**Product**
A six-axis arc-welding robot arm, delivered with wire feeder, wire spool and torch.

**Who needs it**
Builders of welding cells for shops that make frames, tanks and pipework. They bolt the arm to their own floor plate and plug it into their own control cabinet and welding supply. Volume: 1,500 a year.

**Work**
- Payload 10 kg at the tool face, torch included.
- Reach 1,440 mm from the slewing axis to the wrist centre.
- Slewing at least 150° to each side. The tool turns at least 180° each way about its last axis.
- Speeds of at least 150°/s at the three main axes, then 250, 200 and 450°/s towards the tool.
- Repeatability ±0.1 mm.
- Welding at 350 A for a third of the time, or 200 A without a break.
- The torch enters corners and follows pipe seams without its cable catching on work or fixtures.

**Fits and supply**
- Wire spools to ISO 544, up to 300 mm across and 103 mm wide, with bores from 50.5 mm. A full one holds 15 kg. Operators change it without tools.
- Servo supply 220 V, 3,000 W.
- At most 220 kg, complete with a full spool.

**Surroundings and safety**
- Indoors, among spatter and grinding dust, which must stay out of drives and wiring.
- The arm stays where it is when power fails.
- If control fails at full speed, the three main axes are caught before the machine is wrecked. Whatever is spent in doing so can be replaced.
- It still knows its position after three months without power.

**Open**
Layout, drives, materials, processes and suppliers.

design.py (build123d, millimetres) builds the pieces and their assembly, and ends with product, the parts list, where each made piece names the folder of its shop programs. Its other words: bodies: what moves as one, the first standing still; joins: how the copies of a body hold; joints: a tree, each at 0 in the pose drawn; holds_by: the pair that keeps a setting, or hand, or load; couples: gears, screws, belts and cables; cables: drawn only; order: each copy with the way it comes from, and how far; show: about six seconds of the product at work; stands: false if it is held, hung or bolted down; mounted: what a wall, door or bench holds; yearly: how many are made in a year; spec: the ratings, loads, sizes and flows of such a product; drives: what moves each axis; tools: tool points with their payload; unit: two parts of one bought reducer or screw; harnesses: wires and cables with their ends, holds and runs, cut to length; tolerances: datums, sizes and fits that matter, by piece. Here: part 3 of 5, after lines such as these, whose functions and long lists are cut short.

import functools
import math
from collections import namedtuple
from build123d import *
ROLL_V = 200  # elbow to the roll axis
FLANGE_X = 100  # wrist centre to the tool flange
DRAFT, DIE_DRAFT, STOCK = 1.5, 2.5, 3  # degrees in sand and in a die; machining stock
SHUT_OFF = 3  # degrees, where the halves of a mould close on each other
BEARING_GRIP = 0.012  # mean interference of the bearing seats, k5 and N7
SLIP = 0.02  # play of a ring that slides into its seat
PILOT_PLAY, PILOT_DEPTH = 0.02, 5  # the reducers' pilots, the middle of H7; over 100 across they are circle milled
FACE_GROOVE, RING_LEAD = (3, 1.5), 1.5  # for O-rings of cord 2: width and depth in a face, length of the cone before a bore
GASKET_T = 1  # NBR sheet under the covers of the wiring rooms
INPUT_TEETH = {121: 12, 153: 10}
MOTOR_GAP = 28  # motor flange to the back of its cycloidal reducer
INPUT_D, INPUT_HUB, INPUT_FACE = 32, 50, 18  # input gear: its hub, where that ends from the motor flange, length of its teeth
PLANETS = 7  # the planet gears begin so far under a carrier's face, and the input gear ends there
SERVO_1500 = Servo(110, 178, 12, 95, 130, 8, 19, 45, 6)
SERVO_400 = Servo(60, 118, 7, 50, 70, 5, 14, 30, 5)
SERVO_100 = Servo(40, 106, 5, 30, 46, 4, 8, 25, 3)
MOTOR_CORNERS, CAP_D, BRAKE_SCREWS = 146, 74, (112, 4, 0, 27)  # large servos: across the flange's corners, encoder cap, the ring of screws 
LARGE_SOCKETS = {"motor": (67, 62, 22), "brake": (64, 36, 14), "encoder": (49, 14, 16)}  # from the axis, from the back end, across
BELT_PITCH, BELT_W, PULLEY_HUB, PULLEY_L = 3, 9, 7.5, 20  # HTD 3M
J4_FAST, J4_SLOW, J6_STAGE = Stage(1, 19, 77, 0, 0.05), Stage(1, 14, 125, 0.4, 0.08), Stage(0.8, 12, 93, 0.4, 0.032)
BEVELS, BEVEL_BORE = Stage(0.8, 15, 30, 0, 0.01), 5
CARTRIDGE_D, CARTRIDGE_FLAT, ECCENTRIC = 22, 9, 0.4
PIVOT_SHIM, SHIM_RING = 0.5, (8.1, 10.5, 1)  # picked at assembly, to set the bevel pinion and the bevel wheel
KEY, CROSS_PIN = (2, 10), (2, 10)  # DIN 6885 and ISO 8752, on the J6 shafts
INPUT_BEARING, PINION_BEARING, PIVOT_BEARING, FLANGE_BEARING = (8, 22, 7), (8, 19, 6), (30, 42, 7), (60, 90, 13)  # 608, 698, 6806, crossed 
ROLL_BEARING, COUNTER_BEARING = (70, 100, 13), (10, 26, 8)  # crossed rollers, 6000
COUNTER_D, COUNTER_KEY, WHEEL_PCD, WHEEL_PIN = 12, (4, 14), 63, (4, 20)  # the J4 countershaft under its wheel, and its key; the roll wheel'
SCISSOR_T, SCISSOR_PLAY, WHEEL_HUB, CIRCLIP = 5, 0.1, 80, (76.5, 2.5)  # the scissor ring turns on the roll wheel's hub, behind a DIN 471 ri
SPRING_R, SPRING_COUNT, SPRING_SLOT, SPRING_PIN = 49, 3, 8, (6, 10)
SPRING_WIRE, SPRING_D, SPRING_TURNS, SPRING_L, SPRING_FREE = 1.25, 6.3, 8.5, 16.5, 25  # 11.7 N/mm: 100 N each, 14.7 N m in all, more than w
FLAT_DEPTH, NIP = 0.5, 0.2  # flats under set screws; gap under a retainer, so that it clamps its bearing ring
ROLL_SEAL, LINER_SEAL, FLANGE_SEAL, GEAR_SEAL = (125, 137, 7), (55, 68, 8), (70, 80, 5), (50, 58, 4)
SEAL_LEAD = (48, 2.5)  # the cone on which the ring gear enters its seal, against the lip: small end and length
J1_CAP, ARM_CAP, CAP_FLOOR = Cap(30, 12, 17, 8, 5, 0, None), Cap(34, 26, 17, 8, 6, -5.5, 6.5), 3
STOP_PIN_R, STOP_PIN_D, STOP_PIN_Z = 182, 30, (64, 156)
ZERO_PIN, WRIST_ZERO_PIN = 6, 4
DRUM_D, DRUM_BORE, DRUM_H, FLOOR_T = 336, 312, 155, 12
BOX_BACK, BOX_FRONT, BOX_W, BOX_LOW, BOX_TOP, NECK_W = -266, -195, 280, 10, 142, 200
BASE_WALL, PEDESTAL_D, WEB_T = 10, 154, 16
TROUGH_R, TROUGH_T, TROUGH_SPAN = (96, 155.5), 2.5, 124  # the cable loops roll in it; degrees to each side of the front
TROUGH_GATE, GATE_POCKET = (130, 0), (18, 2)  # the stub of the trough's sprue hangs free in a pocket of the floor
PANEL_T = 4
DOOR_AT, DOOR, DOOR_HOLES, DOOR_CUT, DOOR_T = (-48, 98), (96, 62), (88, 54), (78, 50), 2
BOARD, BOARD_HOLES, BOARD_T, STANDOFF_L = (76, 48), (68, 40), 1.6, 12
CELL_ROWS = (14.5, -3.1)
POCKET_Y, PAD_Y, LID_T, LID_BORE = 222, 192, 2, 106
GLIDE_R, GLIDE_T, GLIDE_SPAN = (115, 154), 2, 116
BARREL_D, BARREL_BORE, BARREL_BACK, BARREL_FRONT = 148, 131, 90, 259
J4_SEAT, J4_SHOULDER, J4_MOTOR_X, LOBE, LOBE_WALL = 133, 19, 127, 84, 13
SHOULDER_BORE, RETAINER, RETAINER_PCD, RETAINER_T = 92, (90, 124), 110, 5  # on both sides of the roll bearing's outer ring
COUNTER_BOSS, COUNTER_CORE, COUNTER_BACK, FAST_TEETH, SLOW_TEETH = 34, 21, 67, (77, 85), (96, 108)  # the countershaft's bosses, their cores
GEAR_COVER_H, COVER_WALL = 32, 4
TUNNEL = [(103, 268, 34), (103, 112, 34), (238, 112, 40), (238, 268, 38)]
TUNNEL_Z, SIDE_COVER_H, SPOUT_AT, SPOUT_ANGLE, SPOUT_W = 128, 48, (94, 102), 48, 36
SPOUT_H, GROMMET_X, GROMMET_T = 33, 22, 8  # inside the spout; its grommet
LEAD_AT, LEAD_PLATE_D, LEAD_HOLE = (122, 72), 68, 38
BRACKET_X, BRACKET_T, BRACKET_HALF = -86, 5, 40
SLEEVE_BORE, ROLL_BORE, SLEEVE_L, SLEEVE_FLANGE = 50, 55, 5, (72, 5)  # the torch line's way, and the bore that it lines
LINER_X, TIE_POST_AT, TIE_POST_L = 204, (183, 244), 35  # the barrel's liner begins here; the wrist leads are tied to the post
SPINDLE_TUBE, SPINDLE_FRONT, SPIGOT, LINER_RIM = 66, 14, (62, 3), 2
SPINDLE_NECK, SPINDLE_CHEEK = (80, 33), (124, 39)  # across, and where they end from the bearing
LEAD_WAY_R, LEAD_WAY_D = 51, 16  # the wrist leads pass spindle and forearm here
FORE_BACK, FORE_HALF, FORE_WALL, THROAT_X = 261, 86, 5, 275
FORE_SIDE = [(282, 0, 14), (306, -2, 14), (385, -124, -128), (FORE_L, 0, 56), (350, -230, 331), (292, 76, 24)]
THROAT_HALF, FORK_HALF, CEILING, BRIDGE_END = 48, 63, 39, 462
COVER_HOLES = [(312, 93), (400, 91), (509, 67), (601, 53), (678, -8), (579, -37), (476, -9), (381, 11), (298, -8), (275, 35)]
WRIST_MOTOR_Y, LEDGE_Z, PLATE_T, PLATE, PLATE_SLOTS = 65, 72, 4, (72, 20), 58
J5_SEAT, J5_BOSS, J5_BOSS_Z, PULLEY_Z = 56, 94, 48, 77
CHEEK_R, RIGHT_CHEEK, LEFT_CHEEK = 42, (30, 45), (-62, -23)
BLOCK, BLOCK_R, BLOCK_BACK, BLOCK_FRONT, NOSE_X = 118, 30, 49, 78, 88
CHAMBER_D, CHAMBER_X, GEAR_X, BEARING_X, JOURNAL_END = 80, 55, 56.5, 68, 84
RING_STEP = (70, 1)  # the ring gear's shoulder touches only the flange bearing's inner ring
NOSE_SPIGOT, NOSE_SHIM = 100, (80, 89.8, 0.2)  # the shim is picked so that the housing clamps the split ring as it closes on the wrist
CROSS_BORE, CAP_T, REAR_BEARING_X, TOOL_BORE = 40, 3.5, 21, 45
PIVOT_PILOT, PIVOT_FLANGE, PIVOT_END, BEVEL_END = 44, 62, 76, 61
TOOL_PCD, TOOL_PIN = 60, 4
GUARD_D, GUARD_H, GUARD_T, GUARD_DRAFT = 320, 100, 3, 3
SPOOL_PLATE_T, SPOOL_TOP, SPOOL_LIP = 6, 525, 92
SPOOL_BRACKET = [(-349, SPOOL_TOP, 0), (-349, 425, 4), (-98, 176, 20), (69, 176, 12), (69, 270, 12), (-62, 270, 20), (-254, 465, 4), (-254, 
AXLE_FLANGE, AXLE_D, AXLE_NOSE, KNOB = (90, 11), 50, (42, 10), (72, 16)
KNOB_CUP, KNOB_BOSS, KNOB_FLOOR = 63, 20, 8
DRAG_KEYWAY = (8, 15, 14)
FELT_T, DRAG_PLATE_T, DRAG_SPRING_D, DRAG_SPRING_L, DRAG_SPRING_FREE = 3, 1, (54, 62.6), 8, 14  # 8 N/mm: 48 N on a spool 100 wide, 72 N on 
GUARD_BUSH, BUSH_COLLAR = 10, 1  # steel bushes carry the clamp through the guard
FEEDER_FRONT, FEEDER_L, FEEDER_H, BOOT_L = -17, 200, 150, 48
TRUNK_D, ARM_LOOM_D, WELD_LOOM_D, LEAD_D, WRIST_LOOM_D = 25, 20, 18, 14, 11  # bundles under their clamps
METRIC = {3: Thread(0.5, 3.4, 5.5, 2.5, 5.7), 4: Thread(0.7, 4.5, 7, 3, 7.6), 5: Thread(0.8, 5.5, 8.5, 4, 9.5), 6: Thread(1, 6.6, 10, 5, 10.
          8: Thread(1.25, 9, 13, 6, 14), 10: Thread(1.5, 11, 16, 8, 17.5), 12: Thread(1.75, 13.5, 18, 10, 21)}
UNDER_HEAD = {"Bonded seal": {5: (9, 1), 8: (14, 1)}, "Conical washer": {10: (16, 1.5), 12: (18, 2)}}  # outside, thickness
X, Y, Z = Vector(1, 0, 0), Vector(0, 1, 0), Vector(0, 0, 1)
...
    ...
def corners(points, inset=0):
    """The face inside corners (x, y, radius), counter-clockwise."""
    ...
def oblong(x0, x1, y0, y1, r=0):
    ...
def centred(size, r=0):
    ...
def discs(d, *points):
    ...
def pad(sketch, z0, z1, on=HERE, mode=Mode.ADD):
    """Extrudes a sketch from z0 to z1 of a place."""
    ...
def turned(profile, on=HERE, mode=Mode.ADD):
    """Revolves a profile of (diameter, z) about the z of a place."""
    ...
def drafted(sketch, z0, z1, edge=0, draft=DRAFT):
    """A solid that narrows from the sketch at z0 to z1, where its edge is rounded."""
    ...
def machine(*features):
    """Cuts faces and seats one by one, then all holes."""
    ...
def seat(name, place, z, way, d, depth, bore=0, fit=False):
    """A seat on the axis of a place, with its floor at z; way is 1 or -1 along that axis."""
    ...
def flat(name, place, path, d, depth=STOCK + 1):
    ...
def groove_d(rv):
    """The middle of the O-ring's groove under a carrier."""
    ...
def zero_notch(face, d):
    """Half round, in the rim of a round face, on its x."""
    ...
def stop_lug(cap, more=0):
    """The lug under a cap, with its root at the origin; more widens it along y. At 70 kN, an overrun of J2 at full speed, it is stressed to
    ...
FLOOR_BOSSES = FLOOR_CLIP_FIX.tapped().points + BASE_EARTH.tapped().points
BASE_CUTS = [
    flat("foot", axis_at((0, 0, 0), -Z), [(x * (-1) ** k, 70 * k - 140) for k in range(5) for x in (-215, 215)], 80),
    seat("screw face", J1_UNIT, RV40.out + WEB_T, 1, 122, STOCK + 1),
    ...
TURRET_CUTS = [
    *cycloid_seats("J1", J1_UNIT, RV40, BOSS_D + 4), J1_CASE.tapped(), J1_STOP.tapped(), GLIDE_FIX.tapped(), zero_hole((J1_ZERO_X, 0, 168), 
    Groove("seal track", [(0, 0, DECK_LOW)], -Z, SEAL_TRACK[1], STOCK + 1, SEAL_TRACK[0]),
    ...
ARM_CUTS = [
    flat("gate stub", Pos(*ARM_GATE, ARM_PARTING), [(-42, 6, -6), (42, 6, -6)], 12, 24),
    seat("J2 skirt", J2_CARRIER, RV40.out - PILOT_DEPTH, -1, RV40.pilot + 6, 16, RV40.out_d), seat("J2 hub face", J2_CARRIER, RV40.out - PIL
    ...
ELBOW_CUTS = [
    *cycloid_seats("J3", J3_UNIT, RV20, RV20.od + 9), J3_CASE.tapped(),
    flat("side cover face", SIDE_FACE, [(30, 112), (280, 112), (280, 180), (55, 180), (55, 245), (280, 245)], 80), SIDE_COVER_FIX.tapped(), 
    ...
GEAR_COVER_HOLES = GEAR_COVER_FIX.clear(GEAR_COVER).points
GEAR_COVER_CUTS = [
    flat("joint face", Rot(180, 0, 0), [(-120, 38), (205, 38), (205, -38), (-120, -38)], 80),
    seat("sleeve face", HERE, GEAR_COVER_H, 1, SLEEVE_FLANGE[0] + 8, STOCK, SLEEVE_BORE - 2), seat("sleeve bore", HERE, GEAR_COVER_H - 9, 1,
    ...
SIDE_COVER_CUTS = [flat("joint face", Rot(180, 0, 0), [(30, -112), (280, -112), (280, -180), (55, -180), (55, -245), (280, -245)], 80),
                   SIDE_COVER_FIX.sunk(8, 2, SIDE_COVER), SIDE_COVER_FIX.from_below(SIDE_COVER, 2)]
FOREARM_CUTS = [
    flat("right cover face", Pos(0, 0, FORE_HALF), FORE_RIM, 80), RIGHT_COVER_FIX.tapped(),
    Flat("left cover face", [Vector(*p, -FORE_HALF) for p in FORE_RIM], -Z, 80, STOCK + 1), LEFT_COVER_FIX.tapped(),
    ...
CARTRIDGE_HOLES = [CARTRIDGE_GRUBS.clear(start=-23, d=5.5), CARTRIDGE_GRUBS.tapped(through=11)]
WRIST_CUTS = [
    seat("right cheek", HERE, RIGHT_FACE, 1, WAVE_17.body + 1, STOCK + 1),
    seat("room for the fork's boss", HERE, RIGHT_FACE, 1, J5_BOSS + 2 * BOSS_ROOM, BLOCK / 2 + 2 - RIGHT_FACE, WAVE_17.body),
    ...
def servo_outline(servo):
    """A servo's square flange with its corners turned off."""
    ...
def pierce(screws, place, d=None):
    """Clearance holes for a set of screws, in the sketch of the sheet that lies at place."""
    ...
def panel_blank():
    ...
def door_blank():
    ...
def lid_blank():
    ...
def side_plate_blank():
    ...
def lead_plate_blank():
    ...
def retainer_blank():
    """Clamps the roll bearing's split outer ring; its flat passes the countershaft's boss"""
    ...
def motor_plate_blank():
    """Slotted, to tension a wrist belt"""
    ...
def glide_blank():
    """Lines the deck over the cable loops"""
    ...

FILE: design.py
def pivot_shim_blank():
    with BuildSketch() as blank:
        Circle(PIVOT_FLANGE / 2)
        Circle(PIVOT_PILOT / 2 + 0.2, mode=CUT)
        pierce(PIVOT_FIX, PIVOT)
    return blank.sketch


def drag_plate_blank():
    width, floor, _ = DRAG_KEYWAY
    with BuildSketch() as blank:
        Circle((KNOB_CUP - 1) / 2)
        Circle(AXLE_D / 2 + 0.1, mode=CUT)
        add(oblong(floor + 1.5, AXLE_D / 2 + 4, 0.2 - width / 2, width / 2 - 0.2, 2))
    return blank.sketch


def panel_gasket_blank():
    with BuildSketch() as blank:
        RectangleRounded(BOX_W - 2, BOX_TOP - BOX_LOW, 4)
        RectangleRounded(BOX_W - 2 * BASE_WALL, BOX_TOP - BOX_LOW - 2 * BASE_WALL - 2, 16, mode=CUT)
        pierce(PANEL_FIX, PANEL)
    return blank.sketch


def door_gasket_blank():
    with BuildSketch() as blank:
        RectangleRounded(*DOOR, 4)
        RectangleRounded(*DOOR_CUT, 2, mode=CUT)
        pierce(DOOR_FIX, BATTERY_DOOR)
    return blank.sketch


def lead_gasket_blank():
    with BuildSketch() as blank:
        Circle(LEAD_PLATE_D / 2)
        Circle(LEAD_HOLE / 2, mode=CUT)
        pierce(LEAD_FIX, LEAD_PLATE)
    return blank.sketch


def side_gasket_blank():
    with BuildSketch() as blank:
        add(corners(TUNNEL, 2))
        add(SPOUT * oblong(2, 60, -22, 22, 2))
        add(corners(TUNNEL, COVER_WALL + 3), mode=CUT)
        add(discs(13, *SIDE_COVER_FIX.points))
        pierce(SIDE_COVER_FIX, HERE)
    return blank.sketch


def forearm_gasket_blank():
    with BuildSketch() as blank:
        add(arcs(FORE_SIDE))
        add(arcs(FORE_SIDE, FORE_WALL), mode=CUT)
        add(discs(15, *COVER_HOLES))
        add(arcs(FORE_SIDE), mode=Mode.INTERSECT)
        pierce(RIGHT_COVER_FIX, HERE)
    return blank.sketch


def grommet_blank():
    """A turn of silicone tape on the loom, 0.5 thick, fills its hole"""
    low, high = (SPOUT_W / 2 - (z + STOCK + 1) * math.tan(math.radians(DIE_DRAFT)) for z in (0, SPOUT_H))
    with BuildSketch() as blank:
        add(corners([(-low, 0, 0), (low, 0, 0), (high, SPOUT_H, 14), (-high, SPOUT_H, 14)]))
        add([discs(ARM_LOOM_D + 1, (0, 14)), oblong(-0.2, 0.2, -1, 14)], mode=CUT)
    return blank.sketch


Sheet = namedtuple("Sheet", "blank thickness taps", defaults=((),))
PANEL_SHEET = Sheet(panel_blank, PANEL_T, [SOCKET_FIX.tapped(PANEL, PANEL_T), DOOR_FIX.tapped(PANEL, PANEL_T)])
DOOR_SHEET = Sheet(door_blank, DOOR_T)
LID_SHEET = Sheet(lid_blank, LID_T)
SIDE_SHEET = Sheet(side_plate_blank, PANEL_T, [POCKET_CLIP_FIX.tapped(SIDE_PLATE, PANEL_T)])
LEAD_SHEET = Sheet(lead_plate_blank, PANEL_T)
RETAINER_SHEET = Sheet(retainer_blank, RETAINER_T)
MOTOR_SHEET = Sheet(motor_plate_blank, PLATE_T, [J5_FIX.tapped(J5_MOTOR, PLATE_T)])
GLIDE_SHEET = Sheet(glide_blank, GLIDE_T)
SHIM_SHEET = Sheet(pivot_shim_blank, PIVOT_SHIM)
DRAG_SHEET = Sheet(drag_plate_blank, DRAG_PLATE_T)
GROMMET_SHEET = Sheet(grommet_blank, GROMMET_T)
PANEL_GASKET, DOOR_GASKET, LEAD_GASKET, SIDE_GASKET, FOREARM_GASKET = (
    Sheet(blank, GASKET_T) for blank in (panel_gasket_blank, door_gasket_blank, lead_gasket_blank, side_gasket_blank, forearm_gasket_blank))


def plate(sheet):
    with BuildPart() as piece:
        extrude(sheet.blank(), sheet.thickness, dir=Z)
        machine(*sheet.taps)
    return piece.part


def make_connector_panel():
    return plate(PANEL_SHEET)


def make_battery_door():
    return plate(DOOR_SHEET)


def make_turret_lid():
    return plate(LID_SHEET)


def make_turret_side_plate():
    return plate(SIDE_SHEET)


def make_lead_plate():
    return plate(LEAD_SHEET)


def make_bearing_retainer():
    return plate(RETAINER_SHEET)


def make_motor_plate():
    return plate(MOTOR_SHEET)


def make_deck_glide():
    return plate(GLIDE_SHEET)


def make_pivot_shim():
    return plate(SHIM_SHEET)


def make_drag_plate():
    return plate(DRAG_SHEET)


def make_spout_grommet():
    return plate(GROMMET_SHEET)


def make_panel_gasket():
    return plate(PANEL_GASKET)


def make_door_gasket():
    return plate(DOOR_GASKET)


def make_lead_plate_gasket():
    return plate(LEAD_GASKET)


def make_side_cover_gasket():
    return plate(SIDE_GASKET)


def make_forearm_gasket():
    return plate(FOREARM_GASKET)


Flange = namedtuple("Flange", "start end radius length")  # on the web's edge from start to end, counter-clockwise; length from the web's top face


def fold(flange, t):
    """Bends a flange down from the edge of a web that lies from z = 0 to t."""
    along, r = Vector(flange.end) - Vector(flange.start), flange.radius
    with BuildSketch() as section:
        with Locations((0, -r)):
            Circle(r + t)
            Circle(r, mode=CUT)
        add(oblong(0, r + t, -r, t), mode=Mode.INTERSECT)
        add(oblong(r, r + t, t - flange.length, -r))
    pad(section.sketch, 0, along.length, axis_at(flange.end, -along, along.cross(Z)))


SPOOL_RADIUS, FEEDER_RADIUS = 10, 8  # inside the brackets' bends
SPOOL_BEND = SPOOL_TOP - SPOOL_PLATE_T - SPOOL_RADIUS
SPOOL_WEB = [(x, min(z, SPOOL_BEND), r) for x, z, r in SPOOL_BRACKET]
SPOOL_FLANGES = [Flange(SPOOL_WEB[-1][:2], SPOOL_WEB[0][:2], SPOOL_RADIUS, SPOOL_LIP)]
SPOOL_HOLES = [SPOOL_FIX.clear(SPOOL_PLATE), AXLE_FIX.clear(SPOOL_PLATE), Drill("hose guide", [spot(SPOOL_PLATE.inverse(), GUIDE.position)], Y, 12.5, SPOOL_PLATE_T)]


def make_spool_bracket():
    with BuildPart() as bracket:
        extrude(corners(SPOOL_WEB), SPOOL_PLATE_T, dir=Z)
        fold(SPOOL_FLANGES[0], SPOOL_PLATE_T)
        machine(*SPOOL_HOLES)
    return bracket.part


FEEDER_FOOT = ROLL_V - FEEDER_H / 2 - 10
TOP_BEND, FRONT_BEND = FEEDER_FOOT - BRACKET_T - FEEDER_RADIUS, BRACKET_X - BRACKET_T - FEEDER_RADIUS
FEEDER_WEB = [(-238, TOP_BEND, 0), (-238, 69, 3), (-148, 52, 150), (-105, -44, 3), (FRONT_BEND, -44, 0), (FRONT_BEND, 38, 0), (-102, 66, 6), (-60, 92, 4), (-60, TOP_BEND, 0)]
FEEDER_FLANGES = [Flange(FEEDER_WEB[a][:2], FEEDER_WEB[b][:2], FEEDER_RADIUS, 2 * BRACKET_HALF) for a, b in ((-1, 0), (4, 5))]
FEEDER_BRACKET = Pos(0, 0, BRACKET_HALF - BRACKET_T)
FEEDER_HOLES = [BRACKET_FIX.clear(FEEDER_BRACKET), FEEDER_FIX.clear(FEEDER_BRACKET)]


def make_feeder_bracket():
    with BuildPart() as bracket:
        extrude(corners(FEEDER_WEB), BRACKET_T, dir=Z)
        for flange in FEEDER_FLANGES:
            fold(flange, BRACKET_T)
        machine(*FEEDER_HOLES)
    return bracket.part


# ================================================================ Turned and milled pieces
Round = namedtuple("Round", "outside inside")  # profiles of (diameter, z), z rising


def shaft(z, *steps, edge=LEAD_IN):
    """An outside profile from z through steps of (diameter, end), with its outer corners broken."""
    profile = []
    for k, (d, end) in enumerate(steps):
        low, high = k == 0 or (d - steps[k - 1][0]) * edge > 0, k == len(steps) - 1 or (d - steps[k + 1][0]) * edge > 0
        profile += [(d - 2 * edge, z), (d, z + abs(edge))] if low else [(d, z)]
        profile += [(d, end - abs(edge)), (d - 2 * edge, end)] if high else [(d, end)]
        z = end
    return profile


def bore(z, *steps, edge=LEAD_IN):
    return shaft(z, *steps, edge=-edge)


def revolve_round(piece):
    turned(piece.outside + (piece.inside[::-1] or [(0, piece.outside[-1][1]), (0, piece.outside[0][1])]))


PRESSURE = math.radians(20)
Teeth = namedtuple("Teeth", "module count shift backlash start end")


def pinion_teeth(stage, start, end):
    return Teeth(stage.module, stage.pinion, stage.shift, stage.backlash / 2, start, end)


def wheel_teeth(stage, start, end):
    return Teeth(stage.module, stage.wheel, -stage.shift, stage.backlash / 2, start, end)


def tips(teeth):
    """The step of a blank that the teeth are cut in."""
    return teeth.module * (teeth.count + 2 + 2 * teeth.shift), teeth.end


def half_tooth(module, teeth, shift, backlash, radius):
    """Half the angle that an involute tooth fills at a radius, in radians."""
    r = module * teeth / 2
    roll = math.acos(min(r * math.cos(PRESSURE) / radius, 1))
    return (module * (math.pi / 2 + 2 * shift * math.tan(PRESSURE)) - backlash) / (2 * r) + math.tan(PRESSURE) - PRESSURE - math.tan(roll) + roll


def gear_outline(module, teeth, shift, backlash):
    """Involute teeth, one of them on x; inside the base circle their flanks are radial."""
    r = module * teeth / 2
    root, tip = r + module * (shift - 1.25), r + module * (shift + 1)
    foot = max(root, r * math.cos(PRESSURE))
    flank = [(q, math.degrees(half_tooth(module, teeth, shift, backlash, q))) for q in (foot + (tip - foot) * f for f in ((0, 0.1, 0.3, 0.6, 1) if foot > root else (0, 0.5, 1)))]
    with BuildSketch() as gear:
        with BuildLine():
            for a in (360 * k / teeth for k in range(teeth)):
                rising, falling = ([Vector(polar(q, a + side * half)) for q, half in flank] for side in (-1, 1))
                before, after, following = (polar(root, a + turn) for turn in (-flank[0][1], flank[0][1], 360 / teeth - flank[0][1]))
                add([Edge.make_three_point_arc(*side[k : k + 3]) for side in (rising, falling) for k in range(0, len(flank) - 1, 2)])
                add([Edge.make_three_point_arc(rising[-1], polar(tip, a), falling[-1]), Edge.make_line(after, following)])
                if foot > root:
                    add([Edge.make_line(before, rising[0]), Edge.make_line(after, falling[0])])
        make_face()
    return gear.sketch


SPINDLE_START, ON_SPINDLE = SLOW_TEETH[1] + NIP - SPINDLE_X, ROLL * Pos(0, 0, SPINDLE_X)
ROLL_SPINDLE = Round(shaft(SPINDLE_START, (ROLL_BEARING[0] - 0.01, 0), SPINDLE_NECK, SPINDLE_CHEEK, (SPINDLE_TUBE, SPINDLE_L - SPINDLE_FRONT), (ROLL_SEAL[0], SPINDLE_L),
                           (SPIGOT[0] - 0.03, SPINDLE_L + SPIGOT[1])), bore(SPINDLE_START, (ROLL_BORE, SPINDLE_L + SPIGOT[1])))
WHEEL_PIN_AT = ROLL * Pos(*polar(WHEEL_PCD / 2, 15), SLOW_TEETH[0])


def wheel_pin_hole(place, start, depth):
    return Drill("wheel pin", [spot(place.inverse() * WHEEL_PIN_AT, 0, 0, start)], -Z, WHEEL_PIN[0], depth)


SPINDLE_CUTS = [J4_OUT.tapped(ON_SPINDLE), wheel_pin_hole(ON_SPINDLE, J4_OUT.grip, 10), FORE_FIX.tapped(SPINDLE, SPINDLE_FRONT),
                Drill("lead way", [(LEAD_WAY_R, 0, SPINDLE_L)], Z, LEAD_WAY_D, SPINDLE_FRONT)]


def make_roll_spindle():
    """Runs in the roll bearing and carries the forearm; the wrist leads wind round its waist"""
    with BuildPart() as spindle:
        revolve_round(ROLL_SPINDLE)
        machine(*SPINDLE_CUTS)
    return spindle.part


GUIDE_SLEEVE = Round(shaft(-SLEEVE_L, (ROLL_BORE + 0.8, 0), SLEEVE_FLANGE), bore(-SLEEVE_L, (SLEEVE_BORE, SLEEVE_FLANGE[1]), edge=1))
SLEEVE_CUTS = [SLEEVE_FIX.clear(SLEEVE)]


def make_guide_sleeve():
    with BuildPart() as sleeve:
        revolve_round(GUIDE_SLEEVE)
        machine(*SLEEVE_CUTS)
    return sleeve.part


LINER_START, LINER_END = BARREL_BACK - GEAR_COVER_H + SLEEVE_L + 1.5 - SPINDLE_X, SPINDLE_L + SPIGOT[1]
SPINDLE_LINER = Round(shaft(LINER_START, (LINER_SEAL[0], SPINDLE_START), (ROLL_BORE + 0.08, LINER_END), (SPIGOT[0] - 2, LINER_END + LINER_RIM)), bore(LINER_START, (SLEEVE_BORE, LINER_END + LINER_RIM), edge=1))
BARREL_LINER = Round(shaft(LINER_X, (ROLL_SEAL[1] - 0.2, BARREL_FRONT - ROLL_SEAL[2])), bore(LINER_X, (BARREL_BORE, BARREL_FRONT - ROLL_SEAL[2]), edge=1))


def make_spindle_liner():
    with BuildPart() as liner:
        revolve_round(SPINDLE_LINER)
    return liner.part


def make_barrel_liner():
    """Keeps the coil of wrist leads off the casting"""
    with BuildPart() as liner:
        revolve_round(BARREL_LINER)
    return liner.part


PIVOT_START = -LEFT_CHEEK[0] - PIVOT_BEARING[2]
PIVOT_BEARINGS = (BEVEL_END, PIVOT_END - INPUT_BEARING[2])
PIVOT_SEAT = (PIVOT_BEARING[0] + BEARING_GRIP, -LEFT_CHEEK[0] + 0.3)
WRIST_PIVOT = Round(shaft(PIVOT_START, PIVOT_SEAT, (34, FORK_HALF + 0.5), (PIVOT_PILOT - 0.03, LEDGE_Z), (PIVOT_FLANGE, PIVOT_END)),
                    bore(PIVOT_START, (INPUT_BEARING[1] - BEARING_GRIP, PIVOT_BEARINGS[0] + INPUT_BEARING[2]), (19, PIVOT_BEARINGS[1]),
                         (INPUT_BEARING[1] - BEARING_GRIP, PIVOT_END), edge=0.3))
PIVOT_CUTS = [PIVOT_FIX.clear(PIVOT)]


def make_wrist_pivot():
    """Carries the wrist's left cheek outside, and the J6 input shaft inside"""
    with BuildPart() as pivot:
        revolve_round(WRIST_PIVOT)
        machine(*PIVOT_CUTS)
    return pivot.part


def shaft_flat(grub, place):
    (tip,), way = grub.below(grub.length, place)
    return Flat(f"flat for the {grub.name}", [tip - Y * 9, tip + Y * 9], way, grub.m + 1, 2 * FLAT_DEPTH)


def key_seat(shaft_d, z, width=KEY[0]):
    """The floor of a keyway, opposite the set screw."""
    return axis_at((0.6 * width - shaft_d / 2, 0, z), -X, Z)


def keyway(place, key=KEY):
    return flat("keyway", place, [((key[0] - key[1]) / 2, 0), ((key[1] - key[0]) / 2, 0)], key[0], 0.6 * key[0])


INPUT_KEY, PINION_KEY = key_seat(INPUT_BEARING[0], PULLEY_Z + 13), key_seat(PINION_BEARING[0], 14)
INPUT_SHAFT = Round(shaft(51, (BEVEL_BORE, BEVEL_END), (INPUT_BEARING[0], PULLEY_Z + PULLEY_L), edge=0.3), [])
INPUT_CUTS = [shaft_flat(J6_HUB, J6_SHAFT), keyway(INPUT_KEY), Drill("cross pin", [spot(PINION_PIN, 0, 0, BEVEL_BORE / 2)], X, CROSS_PIN[0], BEVEL_BORE)]


def make_wrist_input_shaft():
    with BuildPart() as piece:
        revolve_round(INPUT_SHAFT)
        machine(*INPUT_CUTS)
    return piece.part


def toothed(blank, cuts, teeth):
    with BuildSketch() as gaps:
        Circle(tips(teeth)[0] / 2 + 1)
        add(gear_outline(*teeth[:4]), mode=CUT)
    with BuildPart() as gear:
        revolve_round(blank)
        machine(*cuts)
        pad(gaps.sketch, teeth.start, teeth.end, mode=CUT)
    return gear.part


MOTOR_TEETH = pinion_teeth(J4_FAST, J4_MOTOR_X - FAST_TEETH[1], MOTOR_PINION_END)
MOTOR_PINION = Round(shaft(4, (26, SERVO_400.reach - 2), (tips(MOTOR_TEETH)[0], SERVO_400.reach + 2), (16, MOTOR_TEETH.start), tips(MOTOR_TEETH), edge=0.3), [])  # the hob runs out in its neck
MOTOR_PINION_CUTS = [seat("shaft bore", HERE, SERVO_400.reach, -1, SERVO_400.shaft, SERVO_400.reach - 4, fit=True), J4_END.from_below(J4_ROTOR),
                     flat("key slot", axis_at((1 - SERVO_400.shaft / 2, 0, 0), -X, Z), [(0, 0), (SERVO_400.reach - 4, 0)], SERVO_400.key, 7)]


def make_motor_pinion():
    return toothed(MOTOR_PINION, MOTOR_PINION_CUTS, MOTOR_TEETH)


COUNTER_TEETH, COUNTER_WHEEL_TEETH = pinion_teeth(J4_SLOW, SLOW_TEETH[0] - 1, CASE_FLOOR - 1), wheel_teeth(J4_FAST, *FAST_TEETH)
COUNTER_JOURNAL, COUNTER_STEP = COUNTER_BEARING[0] + 0.01, COUNTER_BACK + COUNTER_BEARING[2]  # k6
COUNTERSHAFT = Round(shaft(COUNTER_BACK, (COUNTER_BEARING[0], COUNTER_STEP), (COUNTER_D, COUNTER_TEETH.start), tips(COUNTER_TEETH), (COUNTER_D, CASE_FLOOR),
                           (COUNTER_JOURNAL, CASE_FLOOR + COUNTER_BEARING[2]), edge=0.3), [])
COUNTER_KEY_AT = key_seat(COUNTER_D, (COUNTER_STEP + COUNTER_TEETH.start) / 2, COUNTER_KEY[0])
COUNTERSHAFT_CUTS = [keyway(COUNTER_KEY_AT, COUNTER_KEY)]
COUNTER_WHEEL = Round(shaft(COUNTER_STEP, (15, COUNTER_STEP + 1), (22, FAST_TEETH[0]), tips(COUNTER_WHEEL_TEETH), (22, COUNTER_TEETH.start), edge=0.3),
                      bore(COUNTER_STEP, (COUNTER_D, COUNTER_TEETH.start), edge=0.3))


def make_countershaft():
    return toothed(COUNTERSHAFT, COUNTERSHAFT_CUTS, COUNTER_TEETH)


def make_counter_wheel():
    with BuildPart() as wheel:
        add(toothed(COUNTER_WHEEL, [], COUNTER_WHEEL_TEETH))
        pad(key_section(COUNTER_D, COUNTER_KEY[0], NIP), COUNTER_STEP, COUNTER_TEETH.start, Rot(0, 0, 180), CUT)
    return wheel.part


ROLL_TEETH, SCISSOR_TEETH = wheel_teeth(J4_SLOW, *SLOW_TEETH), wheel_teeth(J4_SLOW, 0, SCISSOR_T)
CIRCLIP_X, HUB_LAND = SLOW_TEETH[1] + SCISSOR_T + SCISSOR_PLAY, WHEEL_HUB - 0.04
ROLL_WHEEL_BLANK = Round(shaft(SLOW_TEETH[0], tips(ROLL_TEETH), (HUB_LAND, CIRCLIP_X - 0.15), (CIRCLIP[0], CIRCLIP_X + CIRCLIP[1]), (HUB_LAND, J4_SEAT), edge=0.2),
                         bore(SLOW_TEETH[0], (ROLL_BORE + 0.5, SLOW_TEETH[1]), (ROLL_BEARING[0], J4_SEAT)))
SETTING_HOLE = polar(SPRING_R, 180)  # a pin through wheel and ring keeps their teeth in line until they are in mesh
ROLL_WHEEL_CUTS = [*(flat("spring pocket", place * Pos(0, SPRING_SLOT / 2, SLOW_TEETH[1] - SPRING_SLOT), [(-4, 0), (4, 0), (0, 0), (0, SPRING_FREE - 1)], SPRING_SLOT, SPRING_SLOT)
                     for place in SPRING_PLACES), Drill("setting pin", [(*SETTING_HOLE, SLOW_TEETH[0])], -Z, WHEEL_PIN[0], J4_OUT.grip),
                   J4_OUT.clear(ROLL_WHEEL), wheel_pin_hole(ROLL_WHEEL, 0, J4_OUT.grip)]
SCISSOR_RING = Round(shaft(0, tips(SCISSOR_TEETH), edge=0.2), bore(0, (WHEEL_HUB, SCISSOR_T)))
SPRING_PINS = [spot(place, 0, SPRING_L + SPRING_PIN[0] / 2, SCISSOR_T) for place in SPRING_PLACES]
SCISSOR_CUTS = [Drill("spring pin", SPRING_PINS, Z, SPRING_PIN[0], SCISSOR_T + 2, SCISSOR_T + 1), Drill("setting pin", [(*SETTING_HOLE, SCISSOR_T)], Z, WHEEL_PIN[0], SCISSOR_T)]


def make_roll_wheel():
    """Sits on the spindle's journal, and its hub clamps the roll bearing's inner ring"""
    return toothed(ROLL_WHEEL_BLANK, ROLL_WHEEL_CUTS, ROLL_TEETH)


def make_scissor_ring():
    return toothed(SCISSOR_RING, SCISSOR_CUTS, SCISSOR_TEETH)


PINION_TEETH, RING_TEETH = pinion_teeth(J6_STAGE, CHAMBER_X, BEARING_X - RING_STEP[1]), wheel_teeth(J6_STAGE, GEAR_X, BEARING_X - RING_STEP[1])
PINION_JOURNAL = PINION_BEARING[0] + 0.01  # k5
PINION_SHAFT = Round(shaft(6, (PINION_JOURNAL, CHAMBER_X), tips(PINION_TEETH), edge=0.3), [])
PINION_CUTS = [shaft_flat(WHEEL_GRUB, PINION), keyway(PINION_KEY)]
RING_GEAR = Round([(SEAL_LEAD[0], BLOCK_BACK), (GEAR_SEAL[0], BLOCK_BACK + SEAL_LEAD[1]),
                   *shaft(BLOCK_BACK, (GEAR_SEAL[0], GEAR_X), tips(RING_TEETH), (RING_STEP[0], BEARING_X), (FLANGE_BEARING[0], JOURNAL_END), edge=0.3)[2:]],
                  bore(BLOCK_BACK, (TOOL_BORE, JOURNAL_END), edge=1))


def make_pinion_shaft():
    return toothed(PINION_SHAFT, PINION_CUTS, PINION_TEETH)


PINION_CARTRIDGE = Round(shaft(REAR_BEARING_X, (CARTRIDGE_D - SLIP, CHAMBER_X), edge=0.3), [])
OFF_CENTRE = Pos(0, -ECCENTRIC, 0)
CARTRIDGE_CUTS = [seat("front bearing seat", OFF_CENTRE, CHAMBER_X - PINION_BEARING[2], 1, PINION_BEARING[1] + SLIP, PINION_BEARING[2], fit=True),
                  seat("rear bearing seat", OFF_CENTRE, REAR_BEARING_X + PINION_BEARING[2], -1, PINION_BEARING[1] + SLIP, PINION_BEARING[2], fit=True),
                  Drill("shaft", [spot(OFF_CENTRE, 0, 0, CHAMBER_X - PINION_BEARING[2])], Z, 15, CHAMBER_X - REAR_BEARING_X - 2 * PINION_BEARING[2] + 1),
                  Flat("flat for the set screws", [Vector(x, CARTRIDGE_FLAT, (REAR_BEARING_X + CHAMBER_X) / 2) for x in (-11, 11)], Y, 5, CARTRIDGE_D / 2 - CARTRIDGE_FLAT)]


def make_pinion_cartridge():
    with BuildPart() as cartridge:
        revolve_round(PINION_CARTRIDGE)
        machine(*CARTRIDGE_CUTS)
    return cartridge.part


RING_GEAR_CUTS = [FLANGE_FIX.tapped(RING)]


def make_ring_gear():
    """Its teeth are cut last, in steel tempered to 30 HRC, so that they run true: 780 MPa on the flanks at 11 N m, of 930 allowed"""
    return toothed(RING_GEAR, RING_GEAR_CUTS, RING_TEETH)


BEARING_END = BEARING_X + FLANGE_BEARING[2]
TOOL_FLANGE = Round(shaft(BEARING_END, (FLANGE_SEAL[0], FLANGE_X)), bore(BEARING_END, (FLANGE_BEARING[0] + 0.03, JOURNAL_END + NIP), (TOOL_BORE, FLANGE_X)))
TOOL_DOWEL = TWIST * Pos(*polar(TOOL_PCD / 2, 14), FLANGE_X)
FLANGE_CUTS = [FLANGE_FIX.sunk(6, FLANGE_X - JOURNAL_END - FLANGE_FIX.grip, TWIST), FLANGE_FIX.clear(TWIST), TOOL_FIX.tapped(TWIST),
               Drill("dowel", [spot(TWIST.inverse(), TOOL_DOWEL.position)], Z, TOOL_PIN, 6, 5.5), zero_notch(Pos(0, 0, FLANGE_X) * Rot(0, 0, 90), FLANGE_SEAL[0])]


def make_tool_flange():
    with BuildPart() as flange:
        revolve_round(TOOL_FLANGE)
        machine(*FLANGE_CUTS)
    return flange.part

NOSE_BACK, NOSE_FLOOR, NOSE_PILOT = BEARING_X + 0.5, BEARING_END + NOSE_SHIM[2], NOSE_SPIGOT - PILOT_PLAY
NOSE_CUTS = [seat("bearing seat", HERE, NOSE_FLOOR, -1, FLANGE_BEARING[1], NOSE_FLOOR - NOSE_BACK, fit=True),
             seat("seal bore", HERE, NOSE_X + 1, -1, FLANGE_SEAL[1], NOSE_X + 1 - NOSE_FLOOR, fit=True),
             NOSE_FIX.from_below(TWIST), NOSE_FIX.sunk(10, NOSE_X - BLOCK_FRONT - NOSE_FIX.grip, TWIST),
             flat("zero notch", Pos(0, 0, NOSE_X - 2), [(0, BLOCK / 2 + WRIST_ZERO_PIN), (0, FLANGE_SEAL[1] / 2 + WRIST_ZERO_PIN)], WRIST_ZERO_PIN, 2)]


def make_bearing_housing():
    """Holds the whole of the flange bearing's outer ring. Its spigot centres it in the wrist, and liquid gasket seals their joint."""
    with BuildPart() as housing:
        pad(centred((BLOCK, BLOCK), BLOCK_R), BLOCK_FRONT, NOSE_X)
        pad(discs(NOSE_PILOT), NOSE_BACK, BLOCK_FRONT)
        machine(*NOSE_CUTS)
    return housing.part


STOP_PIN = Round(shaft(STOP_PIN_Z[0], (STOP_PIN_D + 0.03, STOP_PIN_Z[1]), edge=1), [])  # p6


def make_stop_pin():
    with BuildPart() as pin:
        revolve_round(STOP_PIN)
    return pin.part


SPOOL_AXLE = Round([*shaft(0, AXLE_FLANGE, (AXLE_D, AXLE_L), edge=1)[:-2], (AXLE_D, AXLE_L - AXLE_NOSE[1]), (AXLE_NOSE[0], AXLE_L)], [])
CUP_DEPTH = KNOB[1] - KNOB_FLOOR
AXLE_CUTS = [AXLE_FIX.tapped(AXLE, AXLE_FLANGE[1]), seat("room for the knob's boss", HERE, AXLE_L - CUP_DEPTH - 1, 1, KNOB_BOSS + 1, CUP_DEPTH + 1),
             Tap("knob stud", [(0, 0, AXLE_L - CUP_DEPTH - 1)], Z, KNOB_STUD.m, KNOB_STUD.grip + 2, False),
             flat("keyway", Pos(0, 0, AXLE_L - DRAG_KEYWAY[2]), [(AXLE_D / 2 + DRAG_KEYWAY[0], 0), (DRAG_KEYWAY[1] + DRAG_KEYWAY[0] / 2, 0)], DRAG_KEYWAY[0], DRAG_KEYWAY[2])]


def make_spool_axle():
    with BuildPart() as axle:
        revolve_round(SPOOL_AXLE)
        machine(*AXLE_CUTS)
    return axle.part


SPOOL_CAP = Round(shaft(0, KNOB, edge=1.5), [])
KNOB_CUTS = [Groove("spring cup", [(0, 0, CUP_DEPTH)], -Z, KNOB_CUP, CUP_DEPTH, KNOB_BOSS), KNOB_STUD.tapped(SPOOL_KNOB)._replace(depth=11)]


def make_spool_knob():
    """Its rim is knurled and its stud locked in. It is run down by hand on the axle's end, and the spring in its cup sets the drag."""
    with BuildPart() as knob:
        revolve_round(SPOOL_CAP)
        machine(*KNOB_CUTS)
    return knob.part


# ================================================================ Moulded pieces and the board
GUARD_NOTCH = Rot(0, 0, -138) * Pos(GUARD_D / 2, 0, 0)  # the wire leaves here


def guard_body(inset=0):
    return drafted(discs(GUARD_D - 2 * inset), GUARD_H, inset, 8 - inset, GUARD_DRAFT)


def guard_notch():
    return GUARD_NOTCH * drafted(centred((90, 150), 5), GUARD_H + 1, 30, draft=6)


def make_spool_guard():
    with BuildPart() as guard:
        add(guard_body())
        add([guard_body(GUARD_T), guard_notch()], mode=CUT)
        machine(AXLE_FIX.clear(GUARD, d=GUARD_BUSH + 0.4))
    return guard.part


def cap_body(cap):
    return drafted(centred((cap.lug + 2 * cap.cheek, cap.width), 2), 0, cap.height + CAP_FLOOR, 1, SHUT_OFF)


def stop_cap(cap):
    with BuildPart() as piece:
        add(cap_body(cap))
        add(Pos(0, -2, 0) * stop_lug(cap, 4), mode=CUT)
        pad(discs(METRIC[cap.m].clear, (0, cap.screw_y)), 0, cap.height + CAP_FLOOR, mode=CUT)
        if cap.pin_y:
            pad(discs(ZERO_PIN + 1, (0, cap.pin_y)), 0, cap.height + CAP_FLOOR, mode=CUT)
    return piece.part


def make_slewing_buffer():
    return stop_cap(J1_CAP)


def make_arm_buffer():
    return stop_cap(ARM_CAP)


TROUGH_TOP = DRUM_H - 2


def trough_bowl(inset=0):
    return drafted(discs(2 * (TROUGH_R[1] - inset)), TROUGH_TOP, FLOOR_T + inset, 15 - inset, 1)


def trough_body():
    rear = [(0, 0, 10), (*polar(DRUM_D, TROUGH_SPAN), 10), (*polar(DRUM_D, -TROUGH_SPAN), 10)]
    with BuildPart() as body:
        add(trough_bowl())
        add(drafted(corners(rear), 0, DRUM_H, draft=SHUT_OFF), mode=CUT)
        pad(discs(8, TROUGH_GATE), FLOOR_T, FLOOR_T + 0.6, mode=CUT)  # the gate's scar lies in this dimple
    return body.part


def make_cable_trough():
    """Lines the floor and the wall of the base where the cable loops roll"""
    with BuildPart() as trough:
        add(trough_body())
        add([trough_bowl(TROUGH_T), drafted(discs(2 * TROUGH_R[0]), FLOOR_T + TROUGH_T + 1, 0)], mode=CUT)
        machine(TROUGH_FIX.clear(d=5))
    return trough.part


def make_backup_board():
    """Carries the cells that keep the encoders' turn counts"""
    with BuildPart() as board:
        with BuildSketch():
            Rectangle(*BOARD)
            with GridLocations(*BOARD_HOLES, 2, 2):
                Circle(1.6, mode=CUT)
            add(discs(2.6, *((side * 23.25, y - side * 6) for y in CELL_ROWS for side in (1, -1))), mode=CUT)  # pegs of the AA holders
        extrude(amount=BOARD_T)
    return board.part


# ================================================================ Bought parts, by their outer sizes
def hexagon(flats):
    with BuildSketch() as sketch:
        RegularPolygon(flats / 2, 6, major_radius=False)
    return sketch.sketch


@functools.cache
def screw(kind, m, length):
    thread = METRIC[m]
    tip = [(0, -length), (0.8 * m, -length), (m, 0.1 * m - length), (m, 0)]
    head = {"Cap": [(thread.head, 0), (thread.head, 0.9 * m), (thread.head - 0.2 * m, m), (0, m)], "Set": [(0, 0)],
            "Button": [(thread.button, 0), (thread.button, 0.1 * m), (0.8 * thread.button, 0.36 * m), (0.8 * m, 0.55 * m), (0, 0.55 * m)]}[kind]
    with BuildPart() as piece:
        turned(tip + head)
        pad(hexagon(thread.key if kind == "Cap" else 0.6 * m if kind == "Button" else m / 2), head[-1][1] - (0.35 if kind == "Button" else 0.5) * m, head[-1][1], mode=CUT)
    return piece.part


def screws(piece):
    return [s.link * axis_at(p, s.way) * screw(s.kind, s.m, s.length) for s in SCREW_SETS if s.piece == piece for p in s.points]


@functools.cache
def revolved(*profile):
    with BuildPart() as piece:
        turned(profile)
    return piece.part


def washer(inner, outer, width):
    return revolved((inner, 0), (outer, 0), (outer, width), (inner, width))


@functools.cache
def serrated_washer():
    with BuildPart() as piece:
        with BuildSketch():
            Circle(4)
            Circle(2.15, mode=CUT)
            with PolarLocations(4, 11):
                Rectangle(1.8, 0.5, mode=CUT)
        extrude(amount=BASE_EARTH.grip)
    return piece.part


def under_heads(on, m):
    return [s.link * axis_at(p, -s.way) * washer(m + 0.4 * (on != "Bonded seal"), *UNDER_HEAD[on][m]) for s in SCREW_SETS if (s.on, s.m) == (on, m) for p in s.points]


def dowel(d, length):
    """Half of it on each side of the joint."""
    return Pos(0, 0, -length / 2) * revolved((0, 0), *shaft(0, (d, length), edge=d / 10), (0, length))


def diamond_dowel(d):
    """Its free half is relieved along x, so that it clocks a joint and leaves the centring to the pilot"""
    with BuildPart() as pin:
        turned([(0, -d), (0.8 * d, -d), (d, -0.9 * d), (d, 0), (d - SLIP, 0), (d - SLIP, 0.9 * d), (0.8 * d, d), (0, d)])
        with BuildSketch():
            Circle(d)
            Polygon((0.35 * d, 0), (0, 0.7 * d), (-0.35 * d, 0), (0, -0.7 * d), align=None, mode=CUT)
        extrude(amount=d, mode=CUT)
    return pin.part


@functools.cache
def parallel_key(width, length):
    with BuildPart() as key:
        with BuildSketch():
            SlotOverall(length, width)
        extrude(amount=width)
    return key.part


def key_section(shaft_d, width, gap=0):
    """A DIN 6885 key as it stands out of its shaft; with a gap over it, the hub's keyway."""
    return oblong(key_seat(shaft_d, 0, width).position.X - width - gap, 0, -width / 2, width / 2)


def drag_spring(turns=3, waves=3.5, t=0.5):
    """Flat wire wound on edge, crest on crest, as it is fitted."""
    rise, steps = (DRAG_SPRING_L + 0.05) / (turns + 1), round(8 * turns * waves)
    wire = [(360 * turns * k / steps, rise * turns * k / steps + (rise - t - 0.05) * (1 - math.cos(k * math.pi / 4)) / 2) for k in range(steps + 1)]
    inner, outer = (d / 2 for d in DRAG_SPRING_D)
    section = [(inner, 0), (outer, 0), (outer, t), (inner, t)]
    rails = [Edge.make_spline([Vector(*polar(r, angle), z + up) for angle, z in wire], parameters=list(range(steps + 1))) for r, up in section]
    ends = [Face(Wire.make_polygon([rail @ at for rail in rails])) for at in (0, 1)]
    return Solid(Shell([*(Face.make_surface_from_curves(a, b) for a, b in zip(rails, rails[1:] + rails[:1])), *ends]))


@functools.cache
def scissor_spring():
    """As it is fitted, with its ends ground flat."""
    with BuildPart() as spring:
        with BuildLine():
            coil = Helix(SPRING_L / (SPRING_TURNS + 1.5), SPRING_L, SPRING_D / 2)
        with BuildSketch(Plane(coil @ 0, z_dir=coil % 0)):
            Circle(SPRING_WIRE / 2)
        sweep(is_frenet=True)
        pad(discs(2 * SPRING_D), 0, SPRING_L, mode=Mode.INTERSECT)
    return spring.part


def circlip():
    with BuildPart() as clip:
        with BuildSketch():
            add([discs(CIRCLIP[0] + 11, (-2, 0)), discs(8, *(polar(CIRCLIP[0] / 2 + 4.5, a) for a in (8, -8)))])
            add([discs(CIRCLIP[0]), discs(3, *(polar(CIRCLIP[0] / 2 + 5, a) for a in (8, -8))), oblong(0, WHEEL_HUB, -2.5, 2.5)], mode=CUT)
        extrude(amount=CIRCLIP[1], dir=Z)
    return clip.part


BEARING_LANDS = {INPUT_BEARING: 12.5, PINION_BEARING: 11.5, COUNTER_BEARING: 15.1}  # outside of the inner ring


def bearing_ring(size, outer):
    d, od, width = size
    land = BEARING_LANDS[size]
    return revolved((land + 0.9, 0), *shaft(0, (od, width), edge=0.3), (land + 0.9, width)) if outer else washer(d, land, width)


INPUT_BEARINGS = [FORE * PIVOT * Pos(0, 0, z) for z in PIVOT_BEARINGS]
COUNTER_BEARINGS = [ELBOW * COUNTER * Pos(0, 0, x) for x in (CASE_FLOOR, COUNTER_BACK)]
PINION_BEARINGS = [WRIST * PINION * Pos(0, 0, x) for x in (REAR_BEARING_X, CHAMBER_X - PINION_BEARING[2])]
WHEEL_END = REAR_BEARING_X - SHIM_RING[2]
SHIM_PLACES = [*(place * Pos(0, 0, INPUT_BEARING[2]) for place in INPUT_BEARINGS[::-1]), WRIST * PINION * Pos(0, 0, WHEEL_END)]

CHEEK_D = 30  # bore
CHEEK_OD = 42  # outer diameter
CHEEK_B = 7  # width
CHEEK_PITCH = 36.0  # balls' circle
CHEEK_BALL = 3.0  # ball diameter, about
CHEEK_N = 22  # balls, about
CHEEK_LIP = 37.8  # outer ring's inner diameter at the top; wider where angular contact leaves the shoulder off


def cheek_helper(bore, outer, lip):  # a ring with the balls' groove; lip is the diameter next to the balls at the top
    with BuildPart() as ring:
        with BuildSketch(Plane.XZ):
            with Locations(((bore + outer) / 4, CHEEK_B / 2)):
                Rectangle((outer - bore) / 2, CHEEK_B)
            chamfer(vertices(), CHEEK_B * 0.04)
            with Locations((CHEEK_PITCH / 2, CHEEK_B / 2)):
                Circle(CHEEK_BALL * 0.52, mode=Mode.SUBTRACT)
                Rectangle(lip - CHEEK_PITCH, CHEEK_B / 2, align=(Align.CENTER, Align.MIN), mode=Mode.SUBTRACT)
        revolve(axis=Axis.Z)
    return ring.part


def make_cheek_outer_ring():
    return cheek_helper(CHEEK_PITCH + CHEEK_BALL * 0.6, CHEEK_OD, CHEEK_LIP)


def make_cheek_inner_ring():
    return cheek_helper(CHEEK_D, CHEEK_PITCH - CHEEK_BALL * 0.6, CHEEK_PITCH + CHEEK_BALL * 0.6)


def make_cheek_balls():
    with BuildPart() as balls:
        with BuildSketch(Plane.XZ):  # the cage, open towards the bottom
            with Locations((CHEEK_PITCH / 2, CHEEK_B / 2 + CHEEK_BALL * 0.2)):
                Rectangle(CHEEK_BALL * 0.35, CHEEK_BALL * 0.8)
        revolve(axis=Axis.Z)
        with Locations((0, 0, CHEEK_B / 2)):
            with PolarLocations(CHEEK_PITCH / 2, CHEEK_N):
                Sphere(CHEEK_BALL / 2)
    return balls.part


ROLLER, ROLLER_CIRCLES = 4.9, {FLANGE_BEARING: 74.2, ROLL_BEARING: 84}


def roller_outer_ring(size):
    """The V is the rollers' track; the ring is split at the seam round its outside."""
    (_, od, width), p, h = size, ROLLER_CIRCLES[size] + 0.5, ROLLER * 0.707
    c, rim = width / 2, shaft(0, (od, width), edge=0.6)
    seam = [(od, c - 0.25), (od - 0.8, c - 0.25), (od - 0.8, c + 0.25), (od, c + 0.25)]
    return revolved((p, 0), *rim[:2], *seam, *rim[2:], (p, width), (p, c + h), (p + 2 * h, c), (p, c - h))


def roller_inner_ring(size):
    (d, _, width), p, h = size, ROLLER_CIRCLES[size], ROLLER * 0.707
    c = width / 2
    return revolved((p - 0.5, 0), (p - 0.5, c - h), (p, c - h), (p + 2 * h, c), (p, c + h), (p - 0.5, c + h), (p - 0.5, width), *bore(0, (d, width), edge=0.6)[::-1])


def lip_seal(d, od, width):
    return revolved((d + 1, 0), (od, 0), (od, width), (od - 2.4, width), (od - 2.4, 1.4), (d + 3, 1.4), (d + 2.4, width - 0.5), (d, width - 1.2))


def v_ring(d, od, width):
    return revolved((d, 0), (od, 0), (od, 4), (d + 4, 4.5), (od - 1, width - 1), (od - 2, width), (od - 3.5, width), (d, 5.2))


@functools.cache
def o_ring(d):
    """Cord 2, as it lies in a groove 1.6 deep in a pilot of that diameter."""
    with BuildPart() as piece:
        Torus(d / 2 - 0.8, 1)
    return piece.part


def face_ring(rv):
    """The same cord in the groove under a carrier."""
    with BuildPart() as piece:
        with Locations((0, 0, rv.out + FACE_GROOVE[1] / 2)):
            Torus(groove_d(rv) / 2, 1)
    return piece.part


def grooved(d, z):
    return [(d, z - 1.35), (d - 3.2, z - 1.35), (d - 3.2, z + 1.35), (d, z + 1.35)]


def cycloid_races(rv, gap):
    """The carrier's skin: its two main bearings, and the cycloid discs between them."""
    d = rv.out_d + gap
    return [(d, -rv.rear), (d, 4 - rv.rear - gap / 2), (d + 12, 12 - rv.rear - gap / 2), (d + 12, rv.front - 18 + gap / 2), (d, rv.front - 10 + gap / 2)]


@functools.cache
def cycloid_case(rv):
    with BuildPart() as case:
        turned([(rv.pilot - 1, -rv.rear), (rv.pilot, 0.5 - rv.rear), *grooved(rv.pilot, -8), (rv.pilot, 0), (rv.od, 0), (rv.od, rv.flange), (rv.pilot, rv.flange),
                (rv.pilot, rv.front), (rv.out_d + 0.6, rv.front), *cycloid_races(rv, 0.6)[::-1]])
        pad(discs(METRIC[rv.m].clear, *ring(HERE, rv.pcd, rv.count)), 0, rv.flange, mode=CUT)
    return case.part


def carrier_holes(rv):
    return [Drill("carrier", carrier_rows(HERE, rv, rv.out), Z, rv.out_m, 22)]


@functools.cache
def cycloid_carrier(rv):
    hub = INPUT_HUB + 1 - rv.rear - MOTOR_GAP
    with BuildPart() as carrier:
        turned([(INPUT_D + 2, -rv.rear), *cycloid_races(rv, 0), (rv.out_d, rv.out - 0.5), (rv.out_d - 1, rv.out), (25, rv.out), (25, hub), (INPUT_D + 2, hub)])
        pad(discs(0.38 * rv.out_d, *((0, side * 0.25 * rv.out_d) for side in (1, -1))), rv.out - PLANETS, rv.out, mode=CUT)  # down to the two planet gears
        machine(*carrier_holes(rv), Drill("dowel", [carrier_pin(HERE, rv).position], Z, rv.pin, rv.pin))
    return carrier.part


@functools.cache
def input_gear(ratio, rv):
    end = input_end(rv)
    with BuildPart() as gear:
        pad(discs(INPUT_D), 8, INPUT_HUB)
        pad(discs(16), INPUT_HUB, end - INPUT_FACE)
        pad(gear_outline(1.5, INPUT_TEETH[ratio], 0.3, 0), end - INPUT_FACE, end)
        pad(discs(SERVO_1500.shaft), 0, SERVO_1500.reach, mode=CUT)
        pad(key_section(SERVO_1500.shaft, SERVO_1500.key, 0.3), 0, SERVO_1500.reach, mode=CUT)
        pad(discs(METRIC[J1_END.m].clear), 0, end, mode=CUT)
    return gear.part


def servo_sockets(servo):
    """Each socket's mouth and its size across. The small servos take their brake's leads through the motor socket."""
    if servo.side == SERVO_1500.side:
        return {use: (Vector(x, 0, z - servo.length), d) for use, (x, z, d) in LARGE_SOCKETS.items()}
    if servo == SERVO_400:
        return {"motor": (Vector(servo.side / 2 + 12, 0, -38), 14), "encoder": (Vector(servo.side / 2 + 12, 0, 12 - servo.length), 12)}
    return {"motor": (Vector(servo.side / 2 + 2, 6.5, -24), 11), "encoder": (Vector(servo.side / 2 + 2, -8, -24), 8)}


def rotor_outline(servo, gap=0):
    d, core, back = servo.shaft + gap, 0.5 * servo.side + gap, 12 - servo.length - gap
    return [(d, -servo.flange - 6 + gap), (core, -servo.flange - 6 + gap), (core, -0.55 * servo.length - gap), (d, -0.55 * servo.length - gap), (d, back), (0, back)]

@functools.cache
def servo_case(servo):
    side, back, large = servo.side, -servo.length, servo.side == SERVO_1500.side
    with BuildSketch() as frame:
        add(servo_outline(servo))
        with PolarLocations(servo.pcd / 2 + side / 2, 4, 45):
            SlotCenterToCenter(side, METRIC[servo.m].head + 0.04 * side, mode=CUT)
        with PolarLocations(side / 2, 4):
            with GridLocations(0, 0.42 * side, 1, 2):
                Rectangle(0.03 * side, 0.05 * side, mode=CUT)
    with BuildPart() as case:
        pad(servo_outline(servo), -servo.flange, 0)
        pad(discs(METRIC[servo.m].clear, *ring(HERE, servo.pcd, 4, 0, 45)), -servo.flange, 0, mode=CUT)
        pad(frame.sketch, back + (42 if large else 22), -servo.flange)
        turned([(0, 0), (servo.pilot, 0), *(grooved(servo.pilot, 2.5) if large else []), (servo.pilot, 5 if large else 2.5), (0, 5 if large else 2.5)])
        if large:  # brake housing and encoder cap
            turned([(0, back), (CAP_D - 6, back), (CAP_D, back + 3), (CAP_D + 2, back + 27), (side - 14, back + 27), (side - 8, back + 30), (side - 8, back + 42), (0, back + 42)])
            add([axis_at(p, -Z) * screw("Cap", 4, 4) for p in ring(HERE, CAP_D + 12, 4, back + 27, 45) + ring(Pos(0, 0, back + 42), *BRAKE_SCREWS)])
        else:
            add(drafted(centred((side - 4, side - 4), 0.36 * side), back + 22, back, 2))
        for mouth, d in servo_sockets(servo).values():
            socket = axis_at(mouth, X)
            if servo == SERVO_100:
                pad(centred((d, 15), 1), -10, 0, socket)
            else:  # sealed circular sockets
                pad(centred((d + 6, d + 4), 3), -18, -9, socket)
                pad(discs(d), -9, 0, socket)
        turned([(0, 6), (servo.shaft + 0.4, 6), *rotor_outline(servo, 0.4)], mode=CUT)
    return case.part


def shaft_end(servo):
    """The thread for the screw that holds a gear on."""
    return [] if servo == SERVO_100 else [Drill("shaft end", [Vector(0, 0, servo.reach)], Z, (J4_END if servo == SERVO_400 else J1_END).m, 16)]


@functools.cache
def servo_rotor(servo):
    with BuildPart() as rotor:
        turned([(0, servo.reach), (servo.shaft - 1, servo.reach), (servo.shaft, servo.reach - 0.5), *rotor_outline(servo)])
        start, end = round(servo.reach / 3), servo.reach - 2
        add(key_seat(servo.shaft, (start + end) / 2, servo.key) * parallel_key(servo.key, end - start))
        machine(*shaft_end(servo))
    return rotor.part


def wave_case(wave):
    with BuildPart() as case:
        turned([(wave.input_d + 0.8, -wave.back), (wave.body - 2, -wave.back), (wave.body - 2, -wave.flange), (wave.od, -wave.flange), (wave.od, 0), (wave.body, 0),
                (wave.body, wave.out - 4.5), (wave.body - 1, wave.out - 4), (wave.out_d + 0.8, wave.out - 4), (wave.out_d + 0.8, -4), (wave.input_d + 0.8, -4)])
        pad(discs(METRIC[wave.m].clear, *ring(HERE, wave.pcd, wave.count, 0, 15)), -wave.flange, 0, mode=CUT)
    return case.part


def wave_holes(wave):
    return [Drill("output", ring(HERE, wave.out_pcd, wave.out_count, wave.out, 30), Z, wave.out_m, 12)]


def wave_output(wave):
    with BuildPart() as output:
        turned([(wave.input_d + 0.8, -3.7), (wave.out_d, -3.7), (wave.out_d, wave.out - 0.5), (wave.out_d - 1, wave.out), (0, wave.out),
                (0, wave.out - 4), (wave.input_d + 0.8, wave.out - 4)])
        machine(*wave_holes(wave))
    return output.part


def wave_input(wave):
    d, hub, end = wave.input_d, -wave.back - 0.4, J5_SEAT - PULLEY_Z - PULLEY_L
    with BuildPart() as piece:
        turned([(0, end), (SERVO_100.shaft, end), (SERVO_100.shaft, end + PULLEY_L), (d + 4, end + PULLEY_L), (d + 4, hub), (d, hub), (d, wave.out - 4.4), (0, wave.out - 4.4)])
        pad(key_section(SERVO_100.shaft, SERVO_100.key), end + 2, end + 16)
    return piece.part


def grub_hole(shaft_d, hub_d, z, m):
    return [Drill("set screw", [Vector(hub_d / 2, 0, z)], X, m, (hub_d - shaft_d) / 2 + 1)]


def pulley(teeth, shaft_d, key, flanges):
    """HTD 3M pulley with a keyed hub; its set screw only holds it along the shaft.
    A motor's pulley has two flanges; a driven one is open at its outer side, so that the slack belt slides on."""
    r, hub, end = pitch_r(teeth) - 0.38, PULLEY_HUB, PULLEY_L
    with BuildSketch() as rim:
        Circle(r)
        with PolarLocations(r - 0.3, teeth):
            Circle(1, mode=CUT)
    with BuildPart() as piece:
        pad(discs(shaft_d + 9), 0, hub)
        for z in (hub, end - 1)[:flanges]:
            pad(discs(2 * r + 4), z, z + 1)
        pad(rim.sketch, hub, end)
        pad(discs(shaft_d), 0, end, mode=CUT)
        pad(key_section(shaft_d, key, 0.2), 0, end, mode=CUT)
        machine(*grub_hole(shaft_d, shaft_d + 9, 4, 4))
    return piece.part


def timing_belt(belt):
    wheels = [(0, 0, pitch_r(belt.driver)), (centres(belt), 0, pitch_r(belt.driven))]
    with BuildPart() as piece:
        pad(arcs(wheels, -0.8), -BELT_W / 2, BELT_W / 2)
        pad(arcs(wheels, 0.37), -BELT_W / 2, BELT_W / 2, mode=CUT)
    return piece.part


def belt_place(driver, driven):
    way, between = aim(driver, Z), driven.position - driver.position
    return axis_at(spot(driver, 0, 0, (PULLEY_HUB + PULLEY_L) / 2), way, between - way * between.dot(way))
